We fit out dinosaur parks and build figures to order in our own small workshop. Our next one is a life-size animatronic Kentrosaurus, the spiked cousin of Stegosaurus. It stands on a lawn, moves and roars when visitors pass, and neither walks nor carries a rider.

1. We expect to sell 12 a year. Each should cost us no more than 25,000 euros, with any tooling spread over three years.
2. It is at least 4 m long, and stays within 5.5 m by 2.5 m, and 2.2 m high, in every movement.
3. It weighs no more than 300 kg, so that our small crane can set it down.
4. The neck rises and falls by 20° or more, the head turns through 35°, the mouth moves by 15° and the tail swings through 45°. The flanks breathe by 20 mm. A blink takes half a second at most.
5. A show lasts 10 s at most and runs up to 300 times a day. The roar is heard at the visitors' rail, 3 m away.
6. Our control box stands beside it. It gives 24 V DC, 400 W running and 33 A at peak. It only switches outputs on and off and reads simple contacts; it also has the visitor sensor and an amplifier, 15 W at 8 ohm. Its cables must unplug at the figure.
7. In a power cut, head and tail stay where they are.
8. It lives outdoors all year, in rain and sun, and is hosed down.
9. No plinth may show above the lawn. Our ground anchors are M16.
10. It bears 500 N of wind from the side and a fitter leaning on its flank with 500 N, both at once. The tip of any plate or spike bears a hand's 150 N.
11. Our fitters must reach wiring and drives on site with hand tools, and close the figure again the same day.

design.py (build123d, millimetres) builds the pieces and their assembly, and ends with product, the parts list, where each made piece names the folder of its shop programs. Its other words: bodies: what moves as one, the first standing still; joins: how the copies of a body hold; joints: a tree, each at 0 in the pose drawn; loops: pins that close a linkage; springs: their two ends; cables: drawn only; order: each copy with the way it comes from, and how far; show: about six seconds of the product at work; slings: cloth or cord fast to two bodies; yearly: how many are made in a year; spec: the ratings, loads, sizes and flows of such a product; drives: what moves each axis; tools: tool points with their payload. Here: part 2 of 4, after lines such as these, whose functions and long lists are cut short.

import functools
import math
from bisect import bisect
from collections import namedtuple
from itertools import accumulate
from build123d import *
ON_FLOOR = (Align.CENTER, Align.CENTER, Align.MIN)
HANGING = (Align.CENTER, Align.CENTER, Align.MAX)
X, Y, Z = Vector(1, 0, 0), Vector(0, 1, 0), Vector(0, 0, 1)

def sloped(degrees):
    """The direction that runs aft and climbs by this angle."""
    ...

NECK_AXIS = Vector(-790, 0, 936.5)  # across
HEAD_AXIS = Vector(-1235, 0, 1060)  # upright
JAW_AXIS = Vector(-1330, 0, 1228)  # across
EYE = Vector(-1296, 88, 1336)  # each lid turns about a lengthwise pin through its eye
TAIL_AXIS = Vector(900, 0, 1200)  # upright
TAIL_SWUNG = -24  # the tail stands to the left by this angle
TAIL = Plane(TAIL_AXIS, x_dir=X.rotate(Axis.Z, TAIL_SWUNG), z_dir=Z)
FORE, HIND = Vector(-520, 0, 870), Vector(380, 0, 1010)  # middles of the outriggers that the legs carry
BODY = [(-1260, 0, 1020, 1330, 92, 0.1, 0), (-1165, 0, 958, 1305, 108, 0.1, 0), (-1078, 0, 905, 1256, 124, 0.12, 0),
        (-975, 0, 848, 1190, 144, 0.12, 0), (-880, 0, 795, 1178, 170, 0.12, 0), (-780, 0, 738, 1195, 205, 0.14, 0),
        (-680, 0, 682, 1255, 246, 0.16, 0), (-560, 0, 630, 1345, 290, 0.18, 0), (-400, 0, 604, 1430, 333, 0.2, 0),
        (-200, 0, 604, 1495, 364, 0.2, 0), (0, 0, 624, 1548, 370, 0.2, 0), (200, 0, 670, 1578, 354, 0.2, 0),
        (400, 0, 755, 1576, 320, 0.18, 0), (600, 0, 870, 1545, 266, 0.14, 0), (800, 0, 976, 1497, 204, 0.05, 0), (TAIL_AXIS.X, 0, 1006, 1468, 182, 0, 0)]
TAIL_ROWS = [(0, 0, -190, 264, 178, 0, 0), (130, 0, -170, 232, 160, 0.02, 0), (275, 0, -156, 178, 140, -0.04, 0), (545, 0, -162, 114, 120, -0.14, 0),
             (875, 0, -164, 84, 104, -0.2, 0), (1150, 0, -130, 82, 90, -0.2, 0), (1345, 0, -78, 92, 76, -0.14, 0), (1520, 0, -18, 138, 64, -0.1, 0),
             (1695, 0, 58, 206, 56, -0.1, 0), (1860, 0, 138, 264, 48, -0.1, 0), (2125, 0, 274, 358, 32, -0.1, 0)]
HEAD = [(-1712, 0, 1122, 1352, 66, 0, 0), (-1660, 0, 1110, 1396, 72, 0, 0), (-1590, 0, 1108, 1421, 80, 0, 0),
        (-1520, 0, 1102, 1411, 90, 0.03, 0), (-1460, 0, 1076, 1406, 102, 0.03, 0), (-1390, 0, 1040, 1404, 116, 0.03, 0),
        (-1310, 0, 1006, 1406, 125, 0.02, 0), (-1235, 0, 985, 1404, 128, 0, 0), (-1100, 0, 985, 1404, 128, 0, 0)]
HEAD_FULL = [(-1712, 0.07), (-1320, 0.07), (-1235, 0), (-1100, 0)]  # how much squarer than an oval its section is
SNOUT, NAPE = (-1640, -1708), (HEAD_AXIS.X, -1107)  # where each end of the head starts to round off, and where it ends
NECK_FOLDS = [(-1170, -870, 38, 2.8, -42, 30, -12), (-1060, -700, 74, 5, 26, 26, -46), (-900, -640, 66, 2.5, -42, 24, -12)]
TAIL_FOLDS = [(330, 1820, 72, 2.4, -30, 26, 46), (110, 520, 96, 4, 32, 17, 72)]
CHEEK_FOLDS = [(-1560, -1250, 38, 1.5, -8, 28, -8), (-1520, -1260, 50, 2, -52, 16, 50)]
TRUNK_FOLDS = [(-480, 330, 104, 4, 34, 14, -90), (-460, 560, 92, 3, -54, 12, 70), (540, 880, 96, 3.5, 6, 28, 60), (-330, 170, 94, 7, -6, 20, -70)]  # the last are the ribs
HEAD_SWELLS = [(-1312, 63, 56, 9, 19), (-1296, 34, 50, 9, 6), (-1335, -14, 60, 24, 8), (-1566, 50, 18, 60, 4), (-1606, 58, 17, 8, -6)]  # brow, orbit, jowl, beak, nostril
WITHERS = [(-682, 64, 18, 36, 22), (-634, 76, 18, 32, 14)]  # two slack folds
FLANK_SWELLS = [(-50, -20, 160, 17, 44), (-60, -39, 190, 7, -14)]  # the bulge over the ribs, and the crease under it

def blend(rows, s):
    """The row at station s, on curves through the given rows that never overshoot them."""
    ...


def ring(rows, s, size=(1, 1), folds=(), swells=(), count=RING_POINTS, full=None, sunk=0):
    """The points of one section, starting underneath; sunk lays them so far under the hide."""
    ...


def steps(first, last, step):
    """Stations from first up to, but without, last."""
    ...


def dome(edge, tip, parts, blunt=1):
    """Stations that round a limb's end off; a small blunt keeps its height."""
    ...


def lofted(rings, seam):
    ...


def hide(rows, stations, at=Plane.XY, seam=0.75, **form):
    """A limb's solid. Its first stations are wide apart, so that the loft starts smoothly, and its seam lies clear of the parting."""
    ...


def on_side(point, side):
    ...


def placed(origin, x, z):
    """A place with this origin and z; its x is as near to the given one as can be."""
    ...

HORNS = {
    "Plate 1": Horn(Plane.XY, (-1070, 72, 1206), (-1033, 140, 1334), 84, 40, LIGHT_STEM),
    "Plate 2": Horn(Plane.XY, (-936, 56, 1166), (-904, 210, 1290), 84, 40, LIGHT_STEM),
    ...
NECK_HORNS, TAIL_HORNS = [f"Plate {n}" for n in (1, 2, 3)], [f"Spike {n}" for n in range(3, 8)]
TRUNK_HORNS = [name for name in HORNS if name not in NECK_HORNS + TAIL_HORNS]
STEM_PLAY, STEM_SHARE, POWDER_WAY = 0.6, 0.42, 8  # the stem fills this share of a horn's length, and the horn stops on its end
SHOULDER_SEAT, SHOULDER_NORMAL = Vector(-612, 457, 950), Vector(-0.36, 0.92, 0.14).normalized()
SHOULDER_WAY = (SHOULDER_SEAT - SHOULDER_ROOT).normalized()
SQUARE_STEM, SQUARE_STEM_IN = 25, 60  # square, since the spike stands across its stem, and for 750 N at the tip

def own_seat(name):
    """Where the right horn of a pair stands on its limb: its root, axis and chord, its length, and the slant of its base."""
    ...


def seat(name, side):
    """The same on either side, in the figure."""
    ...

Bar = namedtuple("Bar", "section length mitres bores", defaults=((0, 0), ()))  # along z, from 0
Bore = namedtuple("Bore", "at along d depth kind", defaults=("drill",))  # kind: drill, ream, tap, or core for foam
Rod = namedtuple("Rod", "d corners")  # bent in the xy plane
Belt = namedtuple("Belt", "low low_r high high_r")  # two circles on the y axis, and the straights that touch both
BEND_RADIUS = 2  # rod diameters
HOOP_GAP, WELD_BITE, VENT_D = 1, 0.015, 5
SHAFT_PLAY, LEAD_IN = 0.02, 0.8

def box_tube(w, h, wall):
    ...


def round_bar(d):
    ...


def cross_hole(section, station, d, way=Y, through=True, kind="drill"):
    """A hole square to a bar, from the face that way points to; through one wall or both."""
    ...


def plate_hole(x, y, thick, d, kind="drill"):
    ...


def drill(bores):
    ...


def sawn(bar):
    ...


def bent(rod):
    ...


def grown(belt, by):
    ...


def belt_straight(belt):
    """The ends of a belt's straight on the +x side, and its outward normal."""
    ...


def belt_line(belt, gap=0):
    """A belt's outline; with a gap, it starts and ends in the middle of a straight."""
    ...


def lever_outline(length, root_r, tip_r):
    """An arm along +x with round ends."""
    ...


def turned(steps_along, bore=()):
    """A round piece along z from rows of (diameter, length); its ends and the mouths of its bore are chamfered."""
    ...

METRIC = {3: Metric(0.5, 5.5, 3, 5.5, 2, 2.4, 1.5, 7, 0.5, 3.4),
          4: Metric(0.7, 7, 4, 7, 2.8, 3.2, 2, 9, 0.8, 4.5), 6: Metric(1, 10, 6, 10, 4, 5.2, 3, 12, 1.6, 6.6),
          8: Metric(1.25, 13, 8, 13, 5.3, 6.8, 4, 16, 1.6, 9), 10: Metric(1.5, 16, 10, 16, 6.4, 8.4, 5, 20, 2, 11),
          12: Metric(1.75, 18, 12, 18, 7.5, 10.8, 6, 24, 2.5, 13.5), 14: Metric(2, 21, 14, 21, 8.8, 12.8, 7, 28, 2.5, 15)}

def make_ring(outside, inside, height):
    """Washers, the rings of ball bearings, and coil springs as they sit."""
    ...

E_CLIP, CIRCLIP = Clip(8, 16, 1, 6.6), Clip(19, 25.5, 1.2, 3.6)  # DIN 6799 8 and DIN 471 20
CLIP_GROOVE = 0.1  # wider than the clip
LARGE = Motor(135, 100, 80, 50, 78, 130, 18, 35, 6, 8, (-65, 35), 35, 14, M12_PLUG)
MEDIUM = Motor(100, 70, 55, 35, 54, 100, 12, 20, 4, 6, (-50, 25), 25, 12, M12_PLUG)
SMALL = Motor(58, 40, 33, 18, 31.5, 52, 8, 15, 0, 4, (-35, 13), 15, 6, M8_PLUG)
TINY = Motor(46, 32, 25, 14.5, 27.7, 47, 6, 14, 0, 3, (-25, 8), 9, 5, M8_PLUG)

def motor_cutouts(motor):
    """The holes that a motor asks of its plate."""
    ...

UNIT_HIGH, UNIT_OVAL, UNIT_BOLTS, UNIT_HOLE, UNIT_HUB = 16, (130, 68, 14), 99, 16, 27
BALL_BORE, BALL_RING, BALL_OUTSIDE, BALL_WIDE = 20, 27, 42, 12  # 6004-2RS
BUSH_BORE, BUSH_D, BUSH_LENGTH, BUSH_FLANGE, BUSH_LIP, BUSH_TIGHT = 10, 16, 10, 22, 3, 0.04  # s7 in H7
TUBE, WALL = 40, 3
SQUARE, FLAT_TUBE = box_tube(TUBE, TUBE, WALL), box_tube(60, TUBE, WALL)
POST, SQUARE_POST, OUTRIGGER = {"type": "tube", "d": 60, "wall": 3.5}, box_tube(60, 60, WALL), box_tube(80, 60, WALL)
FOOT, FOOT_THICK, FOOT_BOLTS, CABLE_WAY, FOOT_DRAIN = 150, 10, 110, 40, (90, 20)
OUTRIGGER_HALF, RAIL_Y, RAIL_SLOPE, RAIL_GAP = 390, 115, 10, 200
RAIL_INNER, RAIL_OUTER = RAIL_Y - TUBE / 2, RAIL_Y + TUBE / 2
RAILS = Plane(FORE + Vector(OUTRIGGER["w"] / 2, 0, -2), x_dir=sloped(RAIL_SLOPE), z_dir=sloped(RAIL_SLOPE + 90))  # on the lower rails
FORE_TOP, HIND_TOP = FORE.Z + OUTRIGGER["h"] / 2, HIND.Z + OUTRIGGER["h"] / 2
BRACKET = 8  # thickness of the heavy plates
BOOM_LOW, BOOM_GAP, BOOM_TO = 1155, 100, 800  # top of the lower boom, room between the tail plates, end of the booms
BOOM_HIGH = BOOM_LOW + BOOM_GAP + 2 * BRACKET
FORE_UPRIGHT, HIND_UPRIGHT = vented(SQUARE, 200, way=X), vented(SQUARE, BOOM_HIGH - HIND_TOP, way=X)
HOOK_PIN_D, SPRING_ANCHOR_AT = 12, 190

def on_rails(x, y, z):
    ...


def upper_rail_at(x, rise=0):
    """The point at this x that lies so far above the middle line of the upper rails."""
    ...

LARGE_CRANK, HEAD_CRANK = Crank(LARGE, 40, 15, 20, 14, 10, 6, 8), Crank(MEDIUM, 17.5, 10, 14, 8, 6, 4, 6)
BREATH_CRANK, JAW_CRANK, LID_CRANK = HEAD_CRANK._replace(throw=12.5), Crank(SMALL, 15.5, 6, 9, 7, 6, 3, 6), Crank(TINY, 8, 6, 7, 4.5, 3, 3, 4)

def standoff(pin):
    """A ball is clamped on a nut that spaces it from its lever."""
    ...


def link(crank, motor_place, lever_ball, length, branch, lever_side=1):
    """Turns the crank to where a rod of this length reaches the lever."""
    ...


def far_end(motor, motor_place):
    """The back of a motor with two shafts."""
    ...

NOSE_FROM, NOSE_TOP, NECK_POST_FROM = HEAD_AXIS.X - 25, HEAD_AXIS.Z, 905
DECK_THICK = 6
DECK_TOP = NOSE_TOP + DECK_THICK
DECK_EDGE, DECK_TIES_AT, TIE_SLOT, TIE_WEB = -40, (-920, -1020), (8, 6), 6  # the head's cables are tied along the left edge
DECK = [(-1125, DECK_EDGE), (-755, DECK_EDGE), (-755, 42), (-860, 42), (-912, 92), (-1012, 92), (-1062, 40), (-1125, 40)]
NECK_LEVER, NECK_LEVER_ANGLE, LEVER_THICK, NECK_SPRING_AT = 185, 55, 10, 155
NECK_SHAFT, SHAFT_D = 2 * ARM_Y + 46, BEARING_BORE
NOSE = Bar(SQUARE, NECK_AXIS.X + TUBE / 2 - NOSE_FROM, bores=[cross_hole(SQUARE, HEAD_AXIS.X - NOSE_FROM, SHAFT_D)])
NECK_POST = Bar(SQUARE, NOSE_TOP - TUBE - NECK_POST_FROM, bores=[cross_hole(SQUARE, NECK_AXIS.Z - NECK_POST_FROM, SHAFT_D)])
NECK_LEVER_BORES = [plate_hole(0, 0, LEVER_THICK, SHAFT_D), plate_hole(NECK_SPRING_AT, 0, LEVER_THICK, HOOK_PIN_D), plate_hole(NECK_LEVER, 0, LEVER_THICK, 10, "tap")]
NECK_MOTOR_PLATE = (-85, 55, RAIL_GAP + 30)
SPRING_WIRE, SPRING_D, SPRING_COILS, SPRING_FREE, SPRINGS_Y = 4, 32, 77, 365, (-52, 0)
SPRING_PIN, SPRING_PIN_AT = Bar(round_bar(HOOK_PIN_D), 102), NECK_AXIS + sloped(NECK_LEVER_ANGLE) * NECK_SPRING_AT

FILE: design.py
SPRING_WAY, HOOK_OVER = (on_rails(SPRING_ANCHOR_AT, 0, 0) - SPRING_PIN_AT).normalized(), (HOOK_PIN_D + SPRING_WIRE) / 2
SPRING_FROM = SPRING_PIN_AT - SPRING_WAY * HOOK_OVER
SPRING_FITTED = (on_rails(SPRING_ANCHOR_AT, 0, 0) - SPRING_FROM).length + HOOK_OVER
NECK_SHAFT_STEPS = [(SHAFT_D - SHAFT_PLAY, NECK_SHAFT)]


def make_nose_tube():
    return sawn(NOSE)


def make_neck_post():
    return sawn(NECK_POST)


def make_spring_pin():
    return sawn(SPRING_PIN)


def make_neck_shaft():
    return turned(NECK_SHAFT_STEPS)


def make_neck_lever():
    with BuildPart() as lever:
        extrude(lever_outline(NECK_LEVER, 25, 15), LEVER_THICK, Z)
        drill(NECK_LEVER_BORES)
    return lever.part


def make_neck_motor_plate():
    back, front, high = NECK_MOTOR_PLATE
    with BuildPart() as plate:
        with BuildSketch():
            with Locations(((back + front) / 2, 0)):
                RectangleRounded(front - back, high, 8)
            add(motor_cutouts(LARGE), mode=Mode.SUBTRACT)
        extrude(amount=BRACKET)
    return plate.part


def make_balance_spring():
    """The room that its coils take, with the eyes of its hooks."""
    with BuildPart() as spring:
        add(make_ring(SPRING_D, SPRING_D - 2 * SPRING_WIRE, SPRING_FITTED))
        drill([Bore(Vector(0, SPRING_D, z), -Y, HOOK_PIN_D, 2 * SPRING_D) for z in (HOOK_OVER, SPRING_FITTED - HOOK_OVER)])
    return spring.part


# ================================================================ head turn
SKULL_FLOOR, SKULL_THICK, HEAD_LEVER = 1070, 10, 50
SKULL_TOP = SKULL_FLOOR + SKULL_THICK
HOUSING_D, HOUSING_LENGTH, HOUSING_FLANGE, HOUSING_LIP, HOUSING_CIRCLE, HOUSING_WAIST = 50, 66, 75, 8, 62, 37
HOUSING_STEPS = [(HOUSING_D - 0.05, SKULL_THICK), (HOUSING_FLANGE, HOUSING_LIP), (HOUSING_D, HOUSING_LENGTH - SKULL_THICK - HOUSING_LIP)]
HOUSING_SEAT = (BALL_OUTSIDE - 0.02, BALL_WIDE)  # N7
HOUSING_BORE = [HOUSING_SEAT, (HOUSING_WAIST, HOUSING_LENGTH - 2 * BALL_WIDE), HOUSING_SEAT]
HOUSING_SCREWS = [at.position for at in PolarLocations(HOUSING_CIRCLE / 2, 4, 45).local_locations]
HOUSING_BORES = [Bore(at + Z * (SKULL_THICK + HOUSING_LIP), -Z, METRIC[6].clear, HOUSING_LIP) for at in HOUSING_SCREWS]
PIN_SEAT = BALL_BORE - 0.015  # g6: the head slides on by hand, and shoulder, spacer and circlip locate it
HEAD_PIN_STEPS = [(SHAFT_D - SHAFT_PLAY, SKULL_FLOOR - NOSE_TOP + TUBE), (PIN_SEAT, HOUSING_LENGTH), (CIRCLIP.groove, CIRCLIP.thick + CLIP_GROOVE), (PIN_SEAT, 4)]
SPACER_STEPS, SPACER_BORE = ([(d, HOUSING_LENGTH - 2 * BALL_WIDE)] for d in (BALL_RING - 1, BALL_BORE + 0.5))  # between the inner rings
SKULL_TONGUE = (110, 64)
SKULL_BORES = [plate_hole(at.X, at.Y, SKULL_THICK, 6, "tap") for at in (*HOUSING_SCREWS, Y * HEAD_LEVER)]
HEAD_MOTOR = placed(Vector(-975, TUBE / 2 + MEDIUM.width / 2 + 2, NOSE_TOP), -X, Z)
HEAD_LINK = link(HEAD_CRANK, HEAD_MOTOR, Vector(HEAD_AXIS.X, HEAD_LEVER, SKULL_TOP + standoff(6)), 260, 1)


def make_deck():
    with BuildPart() as deck:
        with BuildSketch() as outline:
            Polygon(*DECK, align=None)
            fillet(outline.vertices(), 6)
            with Locations(Location((HEAD_MOTOR.position.X, HEAD_MOTOR.position.Y), 180)):
                add(motor_cutouts(MEDIUM), mode=Mode.SUBTRACT)
            with Locations(*[(x, DECK_EDGE + TIE_WEB + TIE_SLOT[1] / 2) for x in DECK_TIES_AT]):
                RectangleRounded(*TIE_SLOT, 1, mode=Mode.SUBTRACT)
        extrude(amount=DECK_THICK)
    return deck.part


def make_head_pin():
    return turned(HEAD_PIN_STEPS)


def make_head_spacer():
    return turned(SPACER_STEPS, SPACER_BORE)


def make_head_housing():
    with BuildPart() as housing:
        add(turned(HOUSING_STEPS, HOUSING_BORE))
        drill(HOUSING_BORES)
    return housing.part


def make_skull_plate():
    with BuildPart() as plate:
        with BuildSketch():
            add(lever_outline(HEAD_LEVER, HOUSING_FLANGE / 2 + 3, 9), rotation=90)
            RectangleRounded(*SKULL_TONGUE, 6, align=(Align.MAX, Align.CENTER))
            Circle(HOUSING_D / 2 + 0.1, mode=Mode.SUBTRACT)
        extrude(amount=SKULL_THICK)
        drill(SKULL_BORES)
    return plate.part


# ================================================================ skull and jaw
CHEEK_Y, CHEEK_THICK, CHEEK_SHOULDER = 22, 4, 1290
CHEEK_OUT = CHEEK_Y + CHEEK_THICK
CHEEK = [(-1345, SKULL_TOP), (-1278, SKULL_TOP), (-1278, 1352), (-1316, 1352), (-1316, CHEEK_SHOULDER), (-1395, CHEEK_SHOULDER)]
CHEEK_MOTOR_SIDE, CHEEK_OPEN_SIDE, CHEEK_WINDOW = [(-1447, 1192), (-1447, 1120)], [(-1378, 1120)], (-1328, 1146, 64, 76)
UPPER_LIP = Plane(JAW_AXIS, x_dir=sloped(-14), z_dir=sloped(76))
LOWER_LIP = Plane(JAW_AXIS, x_dir=sloped(8.5), z_dir=sloped(98.5))
LOOP = Plane(JAW_AXIS, x_dir=sloped(13), z_dir=sloped(103))  # of the jaw's steel
JAW_TRAVEL, JAW_LEVER, JAW_LEVER_THICK, HUB_D = 20, 85, 6, 25
END_PLAY = 1  # between plates that are welded
HUB_LENGTH = 2 * (CHEEK_Y - BUSH_LIP) - END_PLAY
HUB_STEPS, HUB_BORE = [(HUB_D, HUB_LENGTH)], [(BUSH_D, HUB_LENGTH)]
JAW_LEVER_WAY = sloped(JAW_TRAVEL / 2 - 90)
JAW_MOTOR = placed(Vector(-1420, -CHEEK_OUT, 1145), -Z, Y)
JAW_LEVER_Y = SMALL.out - CHEEK_OUT  # of the faces of crank and lever
JAW_LINK = link(JAW_CRANK, JAW_MOTOR, JAW_AXIS + JAW_LEVER_WAY * JAW_LEVER + Y * (JAW_LEVER_Y + standoff(6)), 90, 1)
JAW_LEVER_BORES = [plate_hole(JAW_LEVER, 0, JAW_LEVER_THICK, 6, "tap")]
CHEEK_BORES = [plate_hole(0, 0, CHEEK_THICK, BUSH_BORE, "ream")]
SPIGOT = 10  # the square on each eye's stalk


def both_ways(corners):
    return [*corners, *[(x, -y) for x, y in reversed(corners)]]


BEAK_ROD = 12
JAW_LOOP = Rod(BEAK_ROD, both_ways([(-HUB_D / 2, 12), (-222, 12), (-256, 36), (-330, 22)]))
SNOUT_BOW, BOW_HIGH = Rod(BEAK_ROD, both_ways([(0, CHEEK_OUT + BEAK_ROD / 2), (-70, CHEEK_OUT + BEAK_ROD / 2), (-130, 78), (-332, 41)])), 23


def hinge_pin_steps(between):
    """A plain pin with an E-clip outside each of the plates that it runs through."""
    end = [(BUSH_BORE - 2 * SHAFT_PLAY, 3), (E_CLIP.groove, E_CLIP.thick + CLIP_GROOVE)]
    return [*end, (BUSH_BORE - 2 * SHAFT_PLAY, between + END_PLAY), *end[::-1]]


def length_of(rows):
    return sum(length for _, length in rows)


JAW_PIN_STEPS = hinge_pin_steps(2 * CHEEK_OUT)


def cheek(corners, motor):
    """About the jaw's pin, with y upward."""
    def local(x, z):
        return x - JAW_AXIS.X, z - JAW_AXIS.Z

    with BuildPart() as plate:
        with BuildSketch() as outline:
            Polygon(*[local(*corner) for corner in corners], align=None)
            fillet([v for row in outline.vertices().group_by(Axis.Y)[1:] for v in row], 5)
            with Locations(local(*CHEEK_WINDOW[:2])):
                RectangleRounded(*CHEEK_WINDOW[2:], 15, mode=Mode.SUBTRACT)
            with Locations(local(EYE.X, EYE.Z)):
                Rectangle(SPIGOT + STEM_PLAY, SPIGOT + STEM_PLAY, mode=Mode.SUBTRACT)
            if motor:
                with Locations(Location(local(JAW_MOTOR.position.X, JAW_MOTOR.position.Z), -90)):
                    add(motor_cutouts(motor), mode=Mode.SUBTRACT)
        extrude(amount=CHEEK_THICK, dir=Z)
        drill(CHEEK_BORES)
    return plate.part


def make_left_cheek():
    return cheek([*CHEEK, *CHEEK_MOTOR_SIDE], SMALL)


def make_right_cheek():
    return cheek([*CHEEK, *CHEEK_OPEN_SIDE], None)


def make_jaw_hub():
    return turned(HUB_STEPS, HUB_BORE)


def make_jaw_pin():
    return turned(JAW_PIN_STEPS)


def make_jaw_lever():
    """It stands on the hub with a saddle."""
    with BuildPart() as lever:
        with BuildSketch():
            add(lever_outline(JAW_LEVER, 9, 8))
            Circle(HUB_D / 2 + 0.1, mode=Mode.SUBTRACT)
        extrude(amount=JAW_LEVER_THICK, dir=Z)
        drill(JAW_LEVER_BORES)
    return lever.part


def make_jaw_loop():
    return bent(JAW_LOOP)


def make_snout_bow():
    return bent(SNOUT_BOW)


EYE_R, EYE_FLAT, STALK_D, LID_PLAY, LID_WALL = 24, 20, 14, 0.8, 2.2
LID_R, LID_OPEN, LID_SPAN, LID_LEVER, LID_LEVER_ANGLE = EYE_R + LID_PLAY + LID_WALL, 45, 80, 16, -80
LID_HALF = TINY.thick / 2 + TINY.out  # so that the faces of lever and crank lie in one plane
LID_HUB, DOWEL_D, DOWEL_HOLE, DOWEL_LENGTH = 12, 4, 4.3, 16
LID_TIP = Y.rotate(Axis.X, LID_LEVER_ANGLE) * LID_LEVER
INSERT = (4, 3, 5)  # heat-set, M3
LID_MOTOR, LID_PLATE = placed(Vector(EYE.X - TINY.thick / 2, 0, EYE.Z + LID_TIP.Z), Z, -X), (-31, 18, 3)
EYE_PLACES = [Location(on_side(EYE, side), (0, 0, 90 - 90 * side)) for side in (-1, 1)]
LID_LINKS = [link(LID_CRANK, face, Plane(eye).from_local_coords(LID_TIP + X * (LID_HALF + standoff(3))), 83.5, branch)
             for face, eye, branch in zip((LID_MOTOR, far_end(TINY, LID_MOTOR)), EYE_PLACES, (1, -1))]


def make_eye():
    """It looks along +y, and its stalk is glued into the cheek."""
    with BuildPart() as eye:
        Sphere(EYE_R, rotation=(0, 90, 0))
        Box(2 * EYE_FLAT, 3 * EYE_R, 3 * EYE_R, mode=Mode.INTERSECT)
        with BuildSketch(Plane.XZ):
            Circle(STALK_D / 2 + 1)
        extrude(amount=EYE.Y - CHEEK_OUT)
        with BuildSketch(Plane.XZ):
            Rectangle(SPIGOT, SPIGOT)
        extrude(amount=EYE.Y - CHEEK_Y)
        drill([Bore(X * side * LID_HALF, -X * side, DOWEL_HOLE, DOWEL_LENGTH) for side in (-1, 1)])
    return eye.part


def make_lid():
    with BuildPart() as lid:
        with BuildSketch(Plane.XY.rotated((LID_OPEN, 0, 0))):
            Circle(LID_R)
            Rectangle(2 * LID_HALF, 2 * LID_R, align=(Align.CENTER, Align.MIN), mode=Mode.INTERSECT)
        revolve(axis=Axis.X, revolution_arc=LID_SPAN)
        Cylinder(LID_HUB / 2, 2 * LID_HALF, rotation=(0, 90, 0))
        with BuildSketch(Plane.YZ.offset(LID_HALF)):
            add(lever_outline(LID_LEVER, LID_HUB / 2 + 1, 4.5), rotation=LID_LEVER_ANGLE)
        extrude(amount=LID_HALF - EYE_FLAT - LID_PLAY, dir=-X)
        with BuildSketch():
            Circle(EYE_R + LID_PLAY)
            Rectangle(2 * (EYE_FLAT + LID_PLAY), 2 * LID_R, align=(Align.CENTER, Align.MIN), mode=Mode.INTERSECT)
        revolve(axis=Axis.X, mode=Mode.SUBTRACT)
        drill([Bore(X * LID_HALF, -X, DOWEL_HOLE, 2 * LID_HALF), Bore(LID_TIP + X * LID_HALF, -X, INSERT[0], LID_HALF - EYE_FLAT - LID_PLAY)])
    return lid.part


def make_insert():
    with BuildPart() as insert:
        Cylinder(INSERT[0] / 2, INSERT[2], align=HANGING)
        Cylinder(INSERT[1] / 2, INSERT[2], align=HANGING, mode=Mode.SUBTRACT)
    return insert.part


def make_dowel():
    with BuildPart() as dowel:
        Cylinder(DOWEL_D / 2, DOWEL_LENGTH, align=ON_FLOOR)
    return dowel.part


def make_lid_motor_plate():
    back, front, thick = LID_PLATE
    with BuildPart() as plate:
        with BuildSketch():
            with Locations(((back + front) / 2, 0)):
                RectangleRounded(front - back, 2 * CHEEK_Y, 2)
            add(motor_cutouts(TINY), mode=Mode.SUBTRACT)
        extrude(amount=thick)
    return plate.part


# ================================================================ breathing
# Sizes along the rails from the middle of the flanks, outward, and up from the lower rails.
FLANKS = Plane(RAILS.location * Pos(425, 0, 0))
WINDOW, WINDOW_CORNER, WINDOW_HIGH = (360, 440), 130, 75  # the outline of the skin; panel and pad lie inside it
PAD_BACK, PANEL_THICK, PANEL_INSET, PAD_INSET, EAR_THICK, EAR_R = 298, 4, 35, 60, 6, 12
HINGE_Y, HINGE_HIGH, BREATH_HIGH, LUG_AT, EAR_PLAY = 270, 240, 60, 70, END_PLAY / 2
EAR_LENGTH = PAD_BACK - PANEL_THICK - HINGE_Y
BREATH_ROD = HINGE_Y - BREATH_CRANK.throw
BREATH_MOTOR = placed(FLANKS.from_local_coords((-MEDIUM.thick / 2, 0, BREATH_HIGH)), -Y, -FLANKS.x_dir)
BULKHEAD_THICK, BULKHEAD_WINDOW = 6, (150, 130, 80)
FLANK_PLANES = [Plane(FLANKS.location * Rot(0, 0, 90 - 90 * side)) for side in (-1, 1)]  # y points outward
ROD_EAR_AT = MEDIUM.thick / 2 + MEDIUM.out
BREATH_LINKS = [link(BREATH_CRANK, face, flank.from_local_coords((ROD_EAR_AT + standoff(6), HINGE_Y, BREATH_HIGH)), BREATH_ROD, 1)
                for face, flank in zip((BREATH_MOTOR, far_end(MEDIUM, BREATH_MOTOR)), FLANK_PLANES)]
FLANK_PIN_STEPS = hinge_pin_steps(2 * EAR_THICK + EAR_PLAY)  # one for each ear, so that they draw out under the hide
LUG_BORES, HINGE_EAR_BORES = [plate_hole(0, 0, EAR_THICK, BUSH_BORE)], [plate_hole(0, 0, EAR_THICK, BUSH_BORE + 0.2)]
ROD_EAR_BORES = [plate_hole(0, 0, EAR_THICK, 6, "tap")]
PANEL_WINDOWS = [(x, y, 70, high) for x in (-47, 47) for y, high in ((65, 100), (-75, 80))]


def on_flank(flank, along, high):
    """The place of a lug or ear, whose thickness starts so far along."""
    return placed(flank.from_local_coords((along, HINGE_Y, high)), flank.y_dir, flank.x_dir)


def make_bulkhead():
    with BuildPart() as plate:
        with BuildSketch():
            with Locations((0, RAIL_GAP / 2 - BREATH_HIGH)):
                RectangleRounded(2 * RAIL_INNER, RAIL_GAP + 30, 4)
            with Locations((0, BULKHEAD_WINDOW[0] - BREATH_HIGH)):
                RectangleRounded(*BULKHEAD_WINDOW[1:], 20, mode=Mode.SUBTRACT)
            add(motor_cutouts(MEDIUM), mode=Mode.SUBTRACT)
        extrude(amount=BULKHEAD_THICK)
    return plate.part


def make_hinge_lug():
    root, drop = RAIL_OUTER - HINGE_Y, RAIL_GAP - HINGE_HIGH
    with BuildPart() as lug:
        with BuildSketch() as outline:
            Polygon((root, drop - 15), (EAR_R, -EAR_R - 3), (EAR_R, EAR_R + 3), (root, drop + 15), align=None)
            fillet(outline.vertices().group_by(Axis.X)[-1], 10)
        extrude(amount=EAR_THICK)
        drill(LUG_BORES)
    return lug.part


def ear(bores):
    with BuildPart() as piece:
        with BuildSketch():
            Circle(EAR_R)
            Rectangle(EAR_LENGTH, 2 * EAR_R, align=(Align.MIN, Align.CENTER))
        extrude(amount=EAR_THICK)
        drill(bores)
    return piece.part


def make_hinge_ear():
    return ear(HINGE_EAR_BORES)


def make_rod_ear():
    return ear(ROD_EAR_BORES)


def make_flank_panel():
    with BuildPart() as panel:
        with BuildSketch():
            RectangleRounded(WINDOW[0] - 2 * PANEL_INSET, WINDOW[1] - 2 * PANEL_INSET, WINDOW_CORNER - PANEL_INSET)
            for x, y, wide, high in PANEL_WINDOWS:
                with Locations((x, y)):
                    RectangleRounded(wide, high, 25, mode=Mode.SUBTRACT)
        extrude(amount=PANEL_THICK)
    return panel.part


def make_flank_pin():
    return turned(FLANK_PIN_STEPS)


# ================================================================ tail
SPINE_HIGH, SPINE_FROM, SPINE_TO, TIP_RISE, TIP_TUBE = -5, -28, 1340, 22, box_tube(25, 25, 2.5)
SLEEVE_D, SLEEVE_FROM, SLEEVE_LENGTH, CROSS_BOLT_AT = 32, -28, 80, 38
TAIL_SHAFT_FROM, TAIL_SHAFT_LENGTH, TAIL_LEVER, TAIL_LEVER_WIDE = -84, 194, 92, 28
END_PLATE = (TUBE + 6, BRACKET)
SPINE = Bar(SQUARE, SPINE_TO - SPINE_FROM, bores=[cross_hole(SQUARE, -SPINE_FROM, SLEEVE_D)])
TIP = Bar(TIP_TUBE, 660, (TIP_RISE, 0))
TIP_PLANE = Plane(TAIL.location * placed(Vector(SPINE_TO + END_PLATE[1], 0, SPINE_HIGH), sloped(TIP_RISE + 90), sloped(TIP_RISE)))
SLEEVE_STEPS, SLEEVE_BORE = [(SLEEVE_D - 0.1, SLEEVE_LENGTH)], [(SHAFT_D + 0.02, SLEEVE_LENGTH)]
SLEEVE_BORES = [cross_hole(round_bar(SLEEVE_D), CROSS_BOLT_AT - SLEEVE_FROM, 8.1)]
TAIL_SHAFT_STEPS = [(SHAFT_D - SHAFT_PLAY, TAIL_SHAFT_LENGTH)]
TAIL_SHAFT_BORES = [cross_hole(round_bar(SHAFT_D), CROSS_BOLT_AT - TAIL_SHAFT_FROM, 8.1)]
TAIL_MOTOR = placed(Vector(632, -88, BOOM_LOW), X, Z)
TAIL_LEVER_TOP = BOOM_LOW + LARGE.out - TAIL_AXIS.Z
TAIL_LEVER_BORES = [plate_hole(TAIL_LEVER, 0, LEVER_THICK, 10, "tap")]
TAIL_LINK = link(LARGE_CRANK, TAIL_MOTOR, TAIL.from_local_coords((0, -TAIL_LEVER, TAIL_LEVER_TOP + standoff(10))), 268, 1)
LOWER_TAIL_PLATE = [(70, -40), (70, 40), (-352, 40), (-352, -140), (-218, -140), (-190, -40)]
UPPER_TAIL_PLATE = [(70, -40), (70, 40), (-155, 40), (-155, -40)]
UNIT_BOLT = 14  # the size that UCFL205 is drilled for; the shaft is set plumb before the nuts are tightened
UNIT_PLACES = [placed(Vector(TAIL_AXIS.X, 0, z), X, way) for z, way in ((BOOM_LOW, -Z), (BOOM_HIGH, Z))]


def make_tail_spine():
    return sawn(SPINE)


def make_tail_tip_tube():
    return sawn(TIP)


def make_tail_end_plate():
    with BuildPart() as plate:
        with BuildSketch():
            RectangleRounded(END_PLATE[0], END_PLATE[0], 5)
        extrude(amount=END_PLATE[1])
    return plate.part


def make_tail_sleeve():
    with BuildPart() as sleeve:
        add(turned(SLEEVE_STEPS, SLEEVE_BORE))
        drill(SLEEVE_BORES)
    return sleeve.part


def make_tail_shaft():
    with BuildPart() as shaft:
        add(turned(TAIL_SHAFT_STEPS))
        drill(TAIL_SHAFT_BORES)
    return shaft.part


def make_tail_lever():
    with BuildPart() as lever:
        with BuildSketch():
            Polygon((TUBE / 2, -25), (TAIL_LEVER, -TAIL_LEVER_WIDE / 2), (TAIL_LEVER, TAIL_LEVER_WIDE / 2), (TUBE / 2, 25), align=None)
            with Locations((TAIL_LEVER, 0)):
                Circle(TAIL_LEVER_WIDE / 2)
        extrude(amount=LEVER_THICK)
        drill(TAIL_LEVER_BORES)
    return lever.part


def tail_plate(corners, motor_at=None):
    with BuildPart() as plate:
        with BuildSketch() as outline:
            Polygon(*corners, align=None)
            fillet(outline.vertices(), 10)
            Circle(SHAFT_D / 2 + 5, mode=Mode.SUBTRACT)
            with GridLocations(UNIT_BOLTS, 0, 2, 1):
                Circle(METRIC[UNIT_BOLT].clear / 2, mode=Mode.SUBTRACT)
            if motor_at:
                with Locations(motor_at):
                    add(motor_cutouts(LARGE), mode=Mode.SUBTRACT)
        extrude(amount=BRACKET, dir=Z)
    return plate.part


def make_lower_tail_plate():
    return tail_plate(LOWER_TAIL_PLATE, (TAIL_MOTOR.position.X - TAIL_AXIS.X, TAIL_MOTOR.position.Y))


def make_upper_tail_plate():
    return tail_plate(UPPER_TAIL_PLATE)


# ================================================================ the cage of rods that the foam is glued on
# The room inside the foam, station by station. Hoops stand at some stations, each on a tie; stringers lie on the hoops.
Cage = namedtuple("Cage", "frame rod rooms")
TRUNK_CAGE = Cage(Plane.XY, 8, {-700: Belt(933, 178, 1045, 126), -560: Belt(927, 232, 1107, 161), -440: Belt(935, 267, 1147, 184),
                                -290: Belt(965, 298, 1193, 198), 145: Belt(1023, 305, 1283, 206), 290: Belt(1052, 285, 1300, 194),
                                470: Belt(1098, 243, 1310, 177), 690: Belt(1158, 178, 1308, 144), 860: Belt(1186, 129, 1302, 110)})
NECK_CAGE = Cage(Plane.XY, 6, {-1180: Belt(1066, 64, 1200, 54), -1055: Belt(1026, 94, 1106, 84), -900: Belt(975, 125, 1040, 104),
                               -815: Belt(953, 145, 1025, 109), -700: Belt(931, 187, 1043, 138), -460: Belt(925, 270, 1130, 190)})
TAIL_CAGE = Cage(TAIL, 6, {-220: Belt(-34, 140, 90, 140), 0: Belt(-20, 120, 89, 120), 130: Belt(-16, 101, 73, 101), 300: Belt(-25, 77, 35, 85),
                           470: Belt(-49, 58, 3, 77), 640: Belt(-66, 50, -14, 72), 810: Belt(-74, 44, -20, 64), 1000: Belt(-48, 34, -6, 44),
                           1150: Belt(-16, 34, 10, 34)})
HEAD_CAGE = Cage(Plane.XY, 6, {-1365: Belt(1144, 93, 1296, 87)})
FOAM_BED = 1.5  # rods are bedded this deep in the foam
STRINGER_OVER = 15
Hoop = namedtuple("Hoop", "cage station rests_at")  # rests_at: the height of the face under its tie
HOOPS = {**{f"Trunk hoop {n}": Hoop(TRUNK_CAGE, x, upper_rail_at(x + TRUNK_CAGE.rod, TUBE / 2 + TRUNK_CAGE.rod / 2).Z - TRUNK_CAGE.rod / 2)
            for n, x in enumerate((-440, -290, 145, 290), 1)},
         **{f"Trunk hoop {n}": Hoop(TRUNK_CAGE, x, BOOM_HIGH + TUBE) for n, x in enumerate((470, 690), 5)},
         **{f"Neck hoop {n}": Hoop(NECK_CAGE, x, DECK_TOP) for n, x in enumerate((-1055, -900, -815), 1)},
         **{f"Tail hoop {n}": Hoop(TAIL_CAGE, x, SPINE_HIGH + TUBE / 2) for n, x in enumerate((130, 300, 470, 640, 810), 1)},
         "Skull hoop": Hoop(HEAD_CAGE, -1365, CHEEK_SHOULDER)}
# Where a fitter leans, a strut on each side takes the hoop's load to the lower rail; the last hoop has a second tie, on the tail plate.
STRUTS = {f"Trunk strut {n}": f"Trunk hoop {n}" for n in range(1, 5)}
TIES = {**{name.replace("hoop", "tie"): name for name in HOOPS}, "Rump tie": "Trunk hoop 6"}
# Each stringer is bent in one plane: over or under the hoops at a distance from the middle, or beside them at a height.
Stringer = namedtuple("Stringer", "cage first last way at")
STRINGERS = {"Ridge stringer": Stringer(TRUNK_CAGE, -440, 690, Y, 0), "Back stringer": Stringer(TRUNK_CAGE, -440, 290, Y, 210),
             "Hip stringer": Stringer(TRUNK_CAGE, 145, 690, X, 1150), "Flank stringer": Stringer(TRUNK_CAGE, -440, 290, -Y, 205),
             "Belly stringer": Stringer(TRUNK_CAGE, -440, 690, -Y, 90), "Nape stringer": Stringer(NECK_CAGE, -1055, -815, Y, 0),
             "Throat stringer": Stringer(NECK_CAGE, -1055, -815, -Y, 40),
             "Tail top stringer": Stringer(TAIL_CAGE, 130, 810, Y, 0), "Tail side stringer": Stringer(TAIL_CAGE, 130, 810, X, -8),
             "Tail keel stringer": Stringer(TAIL_CAGE, 130, 810, -Y, 0)}


def station_place(cage, station):
    """Across a limb: x to its right, y upward."""
    return cage.frame.location * placed(X * station, Y, X)


def hoop_line(hoop):
    layers = 0.5 if hoop.cage is HEAD_CAGE else 1.5
    return grown(hoop.cage.rooms[hoop.station], FOAM_BED - layers * hoop.cage.rod)


def on_belt(belt, way, at):
    """The point of a belt that lies farthest along way, at this distance across it, and the belt's normal there."""
    start = Vector(abs(way.Y), way.X) * at
    hits = belt_line(belt).intersect(Edge.make_line(start - way * 2000, start + way * 2000)).vertices()
    point = max((Vector(v) for v in hits), key=way.dot)
    a, b, out = belt_straight(belt)
    return point, out if a.Y < point.Y < b.Y else (point - Y * (belt.low if point.Y <= a.Y else belt.high)).normalized()


def tied_hoop(name):
    hoop = HOOPS[TIES[name]]
    return hoop._replace(rests_at=BOOM_LOW + BRACKET) if name == "Rump tie" else hoop


def hoop_side(hoop, height):
    """From the middle to the outside of a hoop."""
    return on_belt(hoop_line(hoop), X, height)[0].X + hoop.cage.rod / 2


def tie_bar(name):
    hoop = tied_hoop(name)
    return Bar(round_bar(hoop.cage.rod), round(2 * hoop_side(hoop, hoop.rests_at + hoop.cage.rod / 2)))


def strut_root(name):
    return upper_rail_at(HOOPS[STRUTS[name]].station + TRUNK_CAGE.rod, -RAIL_GAP) + Y * RAIL_OUTER


def strut_bar(name):
    return Bar(round_bar(TRUNK_CAGE.rod), round(hoop_side(HOOPS[STRUTS[name]], strut_root(name).Z) - RAIL_OUTER))


def hoop_place(name):
    return station_place(*HOOPS[name][:2])


def tie_place(name):
    cage, station, rests_at = tied_hoop(name)
    return cage.frame.location * placed(Vector(station + cage.rod, -tie_bar(name).length / 2, rests_at + cage.rod / 2), X, Y)


def strut_places(name):
    return [placed(on_side(strut_root(name), side), X, Y * side) for side in (-1, 1)]


def make_hoop(name):
    """Its ends meet on a straight, where they are welded."""
    path = belt_line(hoop_line(HOOPS[name]), HOOP_GAP)
    with BuildPart() as hoop:
        with BuildSketch(Plane(path @ 0, z_dir=path % 0)):
            Circle(HOOPS[name].cage.rod / 2)
        sweep(path=path)
    return hoop.part


def make_tie(name):
    return sawn(tie_bar(name))


def make_strut(name):
    return sawn(strut_bar(name))


def hoops_under(name):
    cage, first, last, *_ = STRINGERS[name]
    return [key for key, hoop in HOOPS.items() if hoop.cage is cage and first <= hoop.station <= last]


def stringer_places(name):
    cage, _, _, way, at = STRINGERS[name]
    if way.X:
        return [cage.frame.location * placed(Z * at, X, Z * side) for side in (-1, 1)]
    return [cage.frame.location * placed(Y * side * at, X, -way) for side in ((-1, 1) if at else (1,))]


@functools.cache
def stringer_rod(name):
    """Its x runs along the limb, and its y the way that it lies on the hoops; each corner is lifted until the rod just touches its hoop."""
    cage, _, _, way, at = STRINGERS[name]
    hoops = [HOOPS[key] for key in hoops_under(name)]
    spots = [on_belt(grown(hoop_line(hoop), cage.rod), way, at) for hoop in hoops]
    corners = [Vector(hoop.station, point.dot(way)) for hoop, (point, _) in zip(hoops, spots)]
    for end, inner in ((0, 1), (-1, -2)):
        corners[end] += (corners[end] - corners[inner]).normalized() * STRINGER_OVER
    for _ in range(2):
        path = FilletPolyline(*corners, radius=BEND_RADIUS * cage.rod, mode=Mode.PRIVATE).moved(stringer_places(name)[0])
        gaps = [path.distance_to(belt_line(hoop_line(hoop)).moved(station_place(cage, hoop.station))) - cage.rod for hoop in hoops]
        corners = [corner - Y * (gap + WELD_BITE) / normal.dot(way) for corner, gap, (_, normal) in zip(corners, gaps, spots)]
    return Rod(cage.rod, corners)


def make_stringer(name):
    return bent(stringer_rod(name))


# The belly hatch is screwed to two straps under the belly stringers.
HATCH, HATCH_CORNER, HATCH_PLATE, STRAP, HATCH_SCREWS = (300, 240), 50, (260, 200, 2), (25, 200, 6), (220, 100)
HATCH_HOLE, HATCH_VENTS = 11, (45, 45, 3, 3)  # for the screws' heads, and for sound and water
HATCH_ENDS = [Vector(corner.X, 0, -corner.Y) for corner in stringer_rod("Belly stringer").corners[1:3]]
HATCH_PLANE = Plane(placed((HATCH_ENDS[0] + HATCH_ENDS[1]) / 2, X, (HATCH_ENDS[1] - HATCH_ENDS[0]).cross(Y)) * Pos(0, 0, -TRUNK_CAGE.rod / 2 - STRAP[2] - HATCH_PLATE[2]))
STRAP_BORES = [plate_hole(0, side * HATCH_SCREWS[1] / 2, STRAP[2], 6, "tap") for side in (-1, 1)]


def make_hatch_strap():
    with BuildPart() as strap:
        with BuildSketch():
            RectangleRounded(*STRAP[:2], 4)
        extrude(amount=STRAP[2])
        drill(STRAP_BORES)
    return strap.part


def make_hatch_plate():
    with BuildPart() as plate:
        with BuildSketch():
            RectangleRounded(*HATCH_PLATE[:2], 30)
            with GridLocations(*HATCH_SCREWS, 2, 2):
                Circle(METRIC[6].clear / 2, mode=Mode.SUBTRACT)
            with GridLocations(*HATCH_VENTS):
                Circle(HATCH_HOLE / 2, mode=Mode.SUBTRACT)
        extrude(amount=HATCH_PLATE[2])
    return plate.part


# ================================================================ the steel stems of plates and spikes
# The face that each stands on, and how far from the middle it bends toward its horn; None for a straight one with a mitred foot.
DECK_FACE, RAIL_FACE = Plane.XY.offset(DECK_TOP), RAILS.offset(RAIL_GAP + TUBE / 2)
BOOM_FACE, SPINE_FACE = Plane.XY.offset(BOOM_HIGH + TUBE), TAIL.offset(SPINE_HIGH + TUBE / 2)
STEMS = {"Plate 1": (DECK_FACE, 22), "Plate 2": (DECK_FACE, 12), "Plate 3": (DECK_FACE, 30), "Plate 4": (Plane.XY.offset(FORE_TOP + FORE_UPRIGHT.length + TUBE), RAIL_Y),
         "Plate 5": (RAIL_FACE, RAIL_Y), "Plate 6": (RAIL_FACE, RAIL_Y), "Spike 1": (BOOM_FACE, 30), "Spike 2": (BOOM_FACE, 16),
         "Spike 3": (SPINE_FACE, 12), "Spike 4": (SPINE_FACE, 12), "Spike 5": (SPINE_FACE, None), "Spike 6": (SPINE_FACE, None),
         "Spike 7": (Plane(TIP_PLANE.origin + TIP_PLANE.x_dir * TIP_TUBE["w"] / 2, z_dir=TIP_PLANE.x_dir), None)}
# The shoulder spike's stem lies across two corners of a stub that stands over the leg's post.
SHOULDER_POST = Bar(SQUARE_POST, SHOULDER_SEAT.Z - SQUARE_STEM / 2 - FORE_TOP)
SHOULDER_STEM = Bar({"type": "rect", "w": SQUARE_STEM, "h": SQUARE_STEM}, 240)
SHOULDER_STEM_FROM = SHOULDER_SEAT + SHOULDER_WAY * (SQUARE_STEM_IN - SHOULDER_STEM.length)


def stem_shape(d, face, knee, way, end):
    """A stem and its place: bent at the knee, or straight without one."""
    if knee is None:
        foot = end - way * face.to_local_coords(end).Z / way.dot(face.z_dir)
        return Bar(round_bar(d), (end - foot).length, (way.get_angle(face.z_dir), 0)), placed(foot, -face.z_dir, way)
    foot = knee - face.z_dir * face.to_local_coords(knee).Z
    frame = Plane(placed(foot, face.z_dir, face.z_dir.cross(way)))
    return Rod(d, [tuple(frame.to_local_coords(p))[:2] for p in (foot, knee, end)]), frame.location


def stem(name, side):
    (face, knee_y), frame, (root, way, _, length, _) = STEMS[name], HORNS[name].frame, seat(name, side)
    knee = knee_y and root - way * (frame.to_local_coords(root).Y - side * knee_y) / way.dot(frame.y_dir)
    return stem_shape(HORNS[name].stem, face, knee, way, root + way * round(STEM_SHARE * length))


def make_stem(name):
    shape = stem(name, 1)[0]
    return sawn(shape) if isinstance(shape, Bar) else bent(shape)


def make_shoulder_post():
    return sawn(SHOULDER_POST)


def make_shoulder_stem():
    return sawn(SHOULDER_STEM)


# ================================================================ the foam hide
# A skin lies flush in a rebate of one limb, where only its rim is glued, and its other rim is glued into a socket of the next. In between it
# slides, folds and stretches, by 40% at most.
# A piece is its form less the cores; the core half of its mould lies behind the parting.
Foam = namedtuple("Foam", "form cores behind pull bores", defaults=("+Y", ()))

FAR, SKIN, HEM = 6000, 4, 24
SEAMS = {True: 0, False: 0.5}  # of the loft of an upper and of a lower piece, in turns from underneath
WAIST = Plane(placed(FORE, HIND - FORE, (HIND - FORE).cross(Y)))  # parts the back from the belly, so that they close round the outriggers
NECK_SOCKET, NECK_END = (420, 245), -700  # radii across the axis and along it; where the neck's foam ends
NECK_PARTING = [(-1300, 1176), (-1165, 1114), (-975, 1000), (-880, 964), (-780, 936), (-400, 900)]
TAIL_PARTING = [(-300, 38), (0, 38), (300, 8), (560, SPINE_HIGH), (SPINE_TO + END_PLATE[1], SPINE_HIGH), (2300, 380)]
TAIL_NOSE = [(80, 15), (220, 205)]  # the tail's foam begins in a wedge, and the skin before it is pleated
# The pleats lean forward, so that they leave the mould and clear the wedge, and run out toward ridge and keel: their depth
TAIL_PLEATS, TAIL_PLEAT_DEPTH, TAIL_PLEAT_LEAN, TAIL_PLEAT_RUN_OUT = 2, 30, 0.3, 120
TAIL_PLEATED = 0.9  # the share of the way from the tail's axis to the wedge that the pleats fill
# What the skins cover, seen from the side.
HEAD_SKIN = [(-1238, 1440), (-1238, 1290), (-1330, 1110), (-1330, 950), (-1050, 950), (-1050, 1440)]
CHEST_SKIN = [(-724, 1450), (-724, 1176), (-756, 1130), (-866, 900), (-866, 550), (-300, 550), (-300, 1450)]
TAIL_SKIN = [(165, 320), (165, 165), (420, 40), (420, -30), (200, -130), (200, -250), (-200, -250), (-200, 320)]
CHIN_SKIN = [(-320, 0), (-320, -200), (-145, -200), (-145, 0)]  # along the lower lip, from the jaw's pin
HEAD_WALL, MOUTH_R, JAW_FROM, MOUTH_FROM, GULLET = 20, 205, 215, -1420, (22, 30)
NAPE_HOLE = [(42, 1013), (78, 1068), (91, 1080), (91, 1100), (40, 1124)]
# The pockets for a lid's rod and lever flare inward, where these rise as it shuts. Half width, radius at the crank and at the lever
EYE_ROOM, LID_POCKETS = LID_R + 2.5, [(40, 42, 8), (29, 44, 10)]
PALATE, PALATE_HIGH, PALATE_THICK = (-226, 94, 67, 50), 6, 10  # where it starts, its length and its radii
TONGUE, TONGUE_PROUD, TONGUE_ROUND = (-222, 88, 60, 42), 9, 12
LEG_FRAME, LEG_POINTS, LEG_ROOM, LEG_ROOM_FROM, FOOT_ROOM = Plane((0, 0, 0), x_dir=Z, z_dir=X), 48, (110, 76), 580, (FOOT + 6, 36)
HAUNCH_WALL, SOCKET_RECESS = 66, (80, 160, 30)
# Head, chest, belly, rump and tail each drain at their lowest point, and the chin drains into the head
DRAIN_D, BELLY_DRAINS_AT, HEAD_DRAIN_AT, CHEST_DRAIN_AT, TAIL_DRAIN_AT = 10, (-330, -270, 870), -1252, -522, 760
CHIN_DRAIN_FROM, CHIN_DRAIN_FALL, CHIN_DRAIN_LENGTH = Vector(-1500, 0, 1102), 10, 90
STEM_GRIP, STEM_HOLE_FROM, STEM_HOLE_DEPTH, SQUARE_STEM_HOLE = 1, 30, 115, 32  # the foam grips each stem


def above(plane):
    return Solid.make_box(2 * FAR, 2 * FAR, FAR, plane.shift_origin(plane.from_local_coords((-FAR, -FAR, 0))))


def prism(plane, outline, depth=FAR / 4):
    """An outline, as a face or as its corners, drawn out both ways from a plane."""
    face = outline if isinstance(outline, Face) else Face(Wire.make_polygon(outline))
    return Solid.extrude(face.moved(plane.offset(-depth).location), plane.z_dir * 2 * depth)


def rounded(wide, high, corner):
    with BuildSketch() as outline:
        RectangleRounded(wide, high, corner)
    return outline.face()


def over(parting):
    """What lies above a parting line that is seen from the side."""
    return prism(Plane.XZ, [*parting, (parting[-1][0], FAR / 2), (parting[0][0], FAR / 2)])


def spun(plane, profile):
    """A solid about a plane's z through points (radius, height), with flat ends."""
    with BuildPart() as solid:
        with BuildSketch(Plane(plane.origin, x_dir=plane.x_dir, z_dir=-plane.y_dir)):
            with BuildLine():
                Spline(*profile)
                Polyline(profile[-1], (0, profile[-1][1]), (0, profile[0][1]), profile[0])
            make_face()
        revolve(axis=Axis(plane.origin, plane.z_dir))
    return solid.solid()


def ball(plane, across, along):
    return spun(plane, [(across * math.cos(t), along * math.sin(t)) for t in map(math.radians, range(-88, 89, 4))])


def socket_at(rows, x, sunk=0):
    """The ball about an upright axis that has a limb's section there."""
    _, low, high, half, *_ = blend(rows, x)
    return ball(Plane((x, 0, (low + high) / 2), x_dir=X * math.copysign(1, x), z_dir=Z), half - sunk, (high - low) / 2 - sunk)


def neck_socket(sunk=0):
    return ball(Plane(NECK_AXIS, x_dir=-X, z_dir=Y), *(r - sunk for r in NECK_SOCKET))


def rebated(form, sunk_form, *zones):
    return form - [zone - sunk_form for zone in zones]


def room(cage):
    """In the limb's own frame."""
    return Solid.make_loft([belt_line(belt).moved(placed(X * station, Y, X)) for station, belt in cage.rooms.items()], ruled=True)


def through(first, last, step):
    return [*steps(first, last, step), (last, (1, 1))]


def drain(x, top):
    return Solid.make_cylinder(DRAIN_D / 2, FAR / 4, Plane((x, 0, top - FAR / 4)))


def stem_hole(d, root, way):
    return Bore(root + way * STEM_HOLE_FROM, -way, d, STEM_HOLE_DEPTH, "core")


def stem_holes(names):
    return [stem_hole(HORNS[name].stem - STEM_GRIP, *own_seat(name)[:2]) for name in names]


def flank_window(inset=0):
    return prism(Plane(FLANKS.from_local_coords((0, 0, WINDOW_HIGH)), x_dir=FLANKS.x_dir, z_dir=-Y), rounded(WINDOW[0] - 2 * inset, WINDOW[1] - 2 * inset, WINDOW_CORNER - inset))


RIGHT, LEFT = Plane((0, 0, 0), x_dir=X, z_dir=Y), Plane.XZ


@functools.cache
def trunk_form(sunk=0):
    return hide(BODY, through(NECK_AXIS.X, TAIL_AXIS.X, 22), folds=TRUNK_FOLDS, swells=FLANK_SWELLS, count=56, sunk=sunk)


def trunk_foam(upper):
    notches = [prism(Plane(at, x_dir=X, z_dir=Y), Face.make_rect(OUTRIGGER["w"], OUTRIGGER["h"])) for at in (FORE, HIND)]
    cores = [room(TRUNK_CAGE), neck_socket(), socket_at(BODY, TAIL_AXIS.X, SKIN), flank_window(HEM), *notches]
    form = rebated(trunk_form().split(RIGHT).split(WAIST, Keep.TOP if upper else Keep.BOTTOM), trunk_form(SKIN), flank_window())
    if upper:
        return Foam(form, cores, above(LEFT), bores=stem_holes(TRUNK_HORNS))
    drains = [drain(x, TAIL_AXIS.Z) for x in BELLY_DRAINS_AT]
    return Foam(form, [*cores, prism(HATCH_PLANE, rounded(HATCH[0] + 2, HATCH[1] + 2, HATCH_CORNER + 1), 200), *drains], above(LEFT))


def pad_foam():
    return Foam(trunk_form(SKIN).split(RIGHT.offset(PAD_BACK)) & flank_window(PAD_INSET), [], above(LEFT.offset(-PAD_BACK)))


def flank_skin():
    """It is glued round its rim, and to the middle of the pad."""
    return Foam(trunk_form().split(RIGHT.offset(HINGE_Y)) & flank_window(), [trunk_form(SKIN)], above(LEFT.offset(-HINGE_Y)))


def hatch_foam():
    form = HATCH_PLANE.to_local_coords(trunk_form()).split(Plane.XY, Keep.BOTTOM) & prism(Plane.XY, rounded(*HATCH, HATCH_CORNER))
    holes = [*GridLocations(*HATCH_SCREWS, 2, 2).local_locations, *GridLocations(*HATCH_VENTS).local_locations]
    return Foam(form, [Solid.make_cylinder(HATCH_HOLE / 2, 200, Plane(at.position - Z * 190)) for at in holes], above(Plane.XY), "-Z")


def half_of(form, cores, parting, upper):
    """The upper or the lower piece of neck or tail."""
    top = over(parting)
    return Foam(form & top, cores, above(Plane.XY.offset(-FAR / 4)) - top, "+Z") if upper else Foam(form - top, cores, top, "-Z")


def right_of(foam, horns):
    return Foam(foam.form.split(RIGHT), foam.cores, above(LEFT), bores=stem_holes(horns))


@functools.cache
def neck_form(sunk=0):
    stations = steps(-330, -570, 40) + steps(-570, -858, 16) + through(-858, -1257, 9.5)
    return hide(BODY, stations, seam=0, folds=NECK_FOLDS, swells=WITHERS, count=40, sunk=sunk)


def neck_foam(upper):
    form = rebated(neck_form().split(Plane.YZ.offset(HEAD_AXIS.X)).split(Plane.ZY.offset(-NECK_END)), neck_form(SKIN), prism(Plane.XZ, CHEST_SKIN))
    foam = half_of(form, [room(NECK_CAGE), socket_at(HEAD, HEAD_AXIS.X)], NECK_PARTING, upper)
    return right_of(foam, NECK_HORNS) if upper else foam


def chest_skin(upper):
    aft = above(Plane.YZ.offset(NECK_AXIS.X))
    outside, inside = (neck_form(sunk) - (aft - neck_socket(sunk)) for sunk in (0, SKIN))
    mouth = hide(BODY, through(NECK_AXIS.X, -300, 70), seam=SEAMS[upper], sunk=HEM)
    return half_of(outside & prism(Plane.XZ, CHEST_SKIN), [inside, mouth] + [drain(CHEST_DRAIN_AT, FORE.Z)] * (not upper), NECK_PARTING, upper)


@functools.cache
def tail_form(upper, sunk=0):
    stations = steps(0, 2060, 18) + dome(2060, 2125, 5)
    return hide(TAIL_ROWS, [s for s in stations if s[0] < 500 or not sunk], seam=SEAMS[upper], folds=TAIL_FOLDS, sunk=sunk)


def tail_foam(upper):
    def bar(plane, wide, high, length):
        return Solid.make_box(high, wide, length, plane.shift_origin(plane.from_local_coords((-high / 2, -wide / 2, 0))))

    along, plate = Plane(placed(Z * SPINE_HIGH, Z, X)), END_PLATE[0] + 2
    cores = [room(TAIL_CAGE), bar(along, TUBE, TUBE, SPINE_TO), bar(along.offset(SPINE_TO - 4), plate, plate, END_PLATE[1] + 12),
             bar(Plane(TAIL.location.inverse() * TIP_PLANE.location), TUBE, TIP_TUBE["w"], TIP.length + 2)]
    nose = prism(Plane.XY, both_ways([*TAIL_NOSE, (-200, TAIL_NOSE[1][1])]))
    form = rebated(tail_form(upper) - nose, tail_form(upper, SKIN), prism(Plane.XZ, TAIL_SKIN))
    foam = half_of(form, cores + [drain(TAIL_DRAIN_AT, -60)] * (not upper), TAIL_PARTING, upper)
    return right_of(foam, TAIL_HORNS) if upper else foam


def tail_skin_form(upper, sunk):
    """Its hem lies in the trunk's socket. From there it bends round into the tail, and the side that is pressed together is evenly pleated."""
    rim, swing = ring(TAIL_ROWS, 0, sunk=sunk), Axis(Z * sum(TAIL_ROWS[0][2:4]) / 2, Z)
    turns = [math.asin(share * HEM / TAIL_ROWS[0][4]) for share in [1.25] * bool(sunk) + [1, 0.75, 0.5, 0.25]]
    rings = [[(swing.position + (p - swing.position) * math.cos(t) - X * (TAIL_ROWS[0][4] - sunk) * math.sin(t)).rotate(swing, -TAIL_SWUNG) for p in rim]
             for t in turns]
    (point, blunt), (corner, wide) = TAIL_NOSE
    lines, end = [], 450
    for k, (start, outer) in enumerate(zip(rim, ring(TAIL_ROWS, 0))):
        first, last = outer.rotate(swing, -TAIL_SWUNG).X, TAIL_PLEATED * (point + (corner - point) * (abs(outer.Y) - blunt) / (wide - blunt))
        depth, pitch = TAIL_PLEAT_DEPTH * min(max(-outer.Y / TAIL_PLEAT_RUN_OUT, 0), 1), (last - first) / TAIL_PLEATS
        inward = (swing.position - outer).normalized()
        lines.append([])
        for s in [a + (b - a) * n / 24 for a, b in ((0, last), (last, end)) for n in range(24)] + [end]:
            p = ring(TAIL_ROWS, s, folds=TAIL_FOLDS, sunk=sunk)[k] + (start.rotate(swing, -TAIL_SWUNG) - start) * (1 + math.cos(math.pi * min(s / last, 1))) / 2
            wave = math.pi * min(max((p.X - first) / pitch, 0), TAIL_PLEATS)
            rise = math.pi * depth / pitch * math.sin(2 * wave)
            normal = (inward * (1 - TAIL_PLEAT_LEAN * rise) - X * rise).normalized()  # the wall stays even on the pleats' slopes
            lines[-1].append(p + (inward - X * TAIL_PLEAT_LEAN) * depth * math.sin(wave) ** 2 + (normal - inward) * (sunk - SKIN / 2))
    return lofted([*rings, *map(list, zip(*lines))], SEAMS[upper])


def tail_skin(upper):
    return half_of(tail_skin_form(upper, 0) & prism(Plane.XZ, TAIL_SKIN), [tail_skin_form(upper, SKIN)], TAIL_PARTING, upper)


@functools.cache
def head_form(sunk=0):
    stations = dome(NAPE[0], NAPE[1] - sunk, 12)[:0:-1] + steps(NAPE[0], SNOUT[0], 10) + dome(SNOUT[0], SNOUT[1] + sunk, 7, 0.15)
    return hide(HEAD, stations, full=HEAD_FULL, folds=CHEEK_FOLDS, swells=HEAD_SWELLS, count=64, sunk=sunk)


def head_hollow():
    stations = dome(NAPE[0], NAPE[1] - HEAD_WALL, 6)[:0:-1] + steps(NAPE[0], SNOUT[0], 20) + dome(SNOUT[0], SNOUT[1] + HEAD_WALL, 7, 0.15)
    return hide(HEAD, stations, full=HEAD_FULL, sunk=HEAD_WALL)


def about_jaw_pin(radius, at=JAW_AXIS):
    return Solid.make_cylinder(radius, FAR / 4, Plane(at - Y * FAR / 8, x_dir=X, z_dir=Y))


def before_cheeks(radius):
    """The room in which the jaw moves: ahead of the throat, and outside a circle about its pin."""
    return above(Plane.ZY.offset(-MOUTH_FROM)) - about_jaw_pin(radius)


def chin():
    return prism(Plane(JAW_AXIS, x_dir=LOWER_LIP.x_dir, z_dir=-Y), CHIN_SKIN)


def head_openings():
    return [prism(Plane.YZ.offset(NAPE[1]), [*NAPE_HOLE, *[(-y, z) for y, z in reversed(NAPE_HOLE)]], NAPE[1] - NAPE[0] - 10), drain(HEAD_DRAIN_AT, HEAD_AXIS.Z)]


def head_foam():
    eye = spun(Plane(EYE, x_dir=-Z, z_dir=Y), [(EYE_ROOM * math.cos(t), EYE_ROOM * math.sin(t)) for t in map(math.radians, range(0, 81, 10))])
    behind_eye = Solid.make_cylinder(EYE_ROOM, EYE.Y, Plane(EYE, x_dir=-Z, z_dir=-Y))
    linkage = Plane((EYE.X, 0, EYE.Z + LID_TIP.Z), x_dir=Y, z_dir=X)
    pockets = [prism(linkage, lever_outline(EYE.Y + LID_TIP.Y, *radii), half) for half, *radii in LID_POCKETS]
    chin_drain = Solid.make_cylinder(DRAIN_D / 2, CHIN_DRAIN_LENGTH, Plane(CHIN_DRAIN_FROM, x_dir=-Y, z_dir=sloped(-CHIN_DRAIN_FALL)))
    hollow = head_hollow() - before_cheeks(MOUTH_R - HEAD_WALL).split(LOWER_LIP, Keep.BOTTOM)
    gullet = Solid.make_box(MOUTH_R, 2 * GULLET[0], 2 * GULLET[1], Plane(LOWER_LIP.location * Pos(-1.5 * MOUTH_R, -GULLET[0], -GULLET[1])))
    form = rebated(head_form().split(RIGHT), head_form(SKIN), prism(Plane.XZ, HEAD_SKIN), chin()) - before_cheeks(MOUTH_R).split(UPPER_LIP, Keep.BOTTOM)
    return Foam(form, [hollow, gullet, eye + behind_eye, *pockets, chin_drain, *head_openings()], above(LEFT))


def head_skin():
    """A hood over the back of the head, which turns under it."""
    return Foam(head_form().split(RIGHT) & prism(Plane.XZ, HEAD_SKIN), [head_form(SKIN), *head_openings()], above(LEFT))


def lining(first, length, root_r, tip_r):
    return lever_outline(length, root_r, tip_r).moved(Location((first, 0, 0), (0, 0, 180)))


LIP_OVER_LOOP = Plane(LOOP.location.inverse() * LOWER_LIP.location)


def jaw_foam():
    form = rebated(head_form().split(LOWER_LIP, Keep.BOTTOM).split(Plane.ZY.offset(-MOUTH_FROM)), head_form(SKIN), chin())
    bed = prism(Plane.XY.offset(40 + FOAM_BED - JAW_LOOP.d / 2), lining(*TONGUE), 40)
    return Foam(LOOP.to_local_coords(form), [bed, about_jaw_pin(JAW_FROM, Vector())], above(LIP_OVER_LOOP), "-Z")


def chin_skin():
    return Foam(LOWER_LIP.to_local_coords(head_form() & chin()), [LOWER_LIP.to_local_coords(head_form(SKIN))], above(Plane.XY), "-Z")


def tongue_foam():
    floor = Plane.XY.offset(JAW_LOOP.d / 2 - FOAM_BED)
    with BuildPart() as tongue:
        extrude(lining(*TONGUE).moved(floor.location), 80, Z)
        split(bisect_by=LIP_OVER_LOOP.offset(TONGUE_PROUD), keep=Keep.BOTTOM)
        fillet(tongue.faces().sort_by(Axis.Z)[-1].edges(), TONGUE_ROUND)
        split(bisect_by=Plane.ZY.offset(MOUTH_R + 4))
    return Foam(tongue.solid(), [], above(Plane(floor.origin, z_dir=-Z)), "+Z")


def make_palate():
    with BuildPart() as palate:
        extrude(lining(*PALATE), PALATE_THICK, Z)
    return palate.part


def leg_rows(rows, side):
    return [(z, -side * out, *rest) for z, out, *rest in rows]
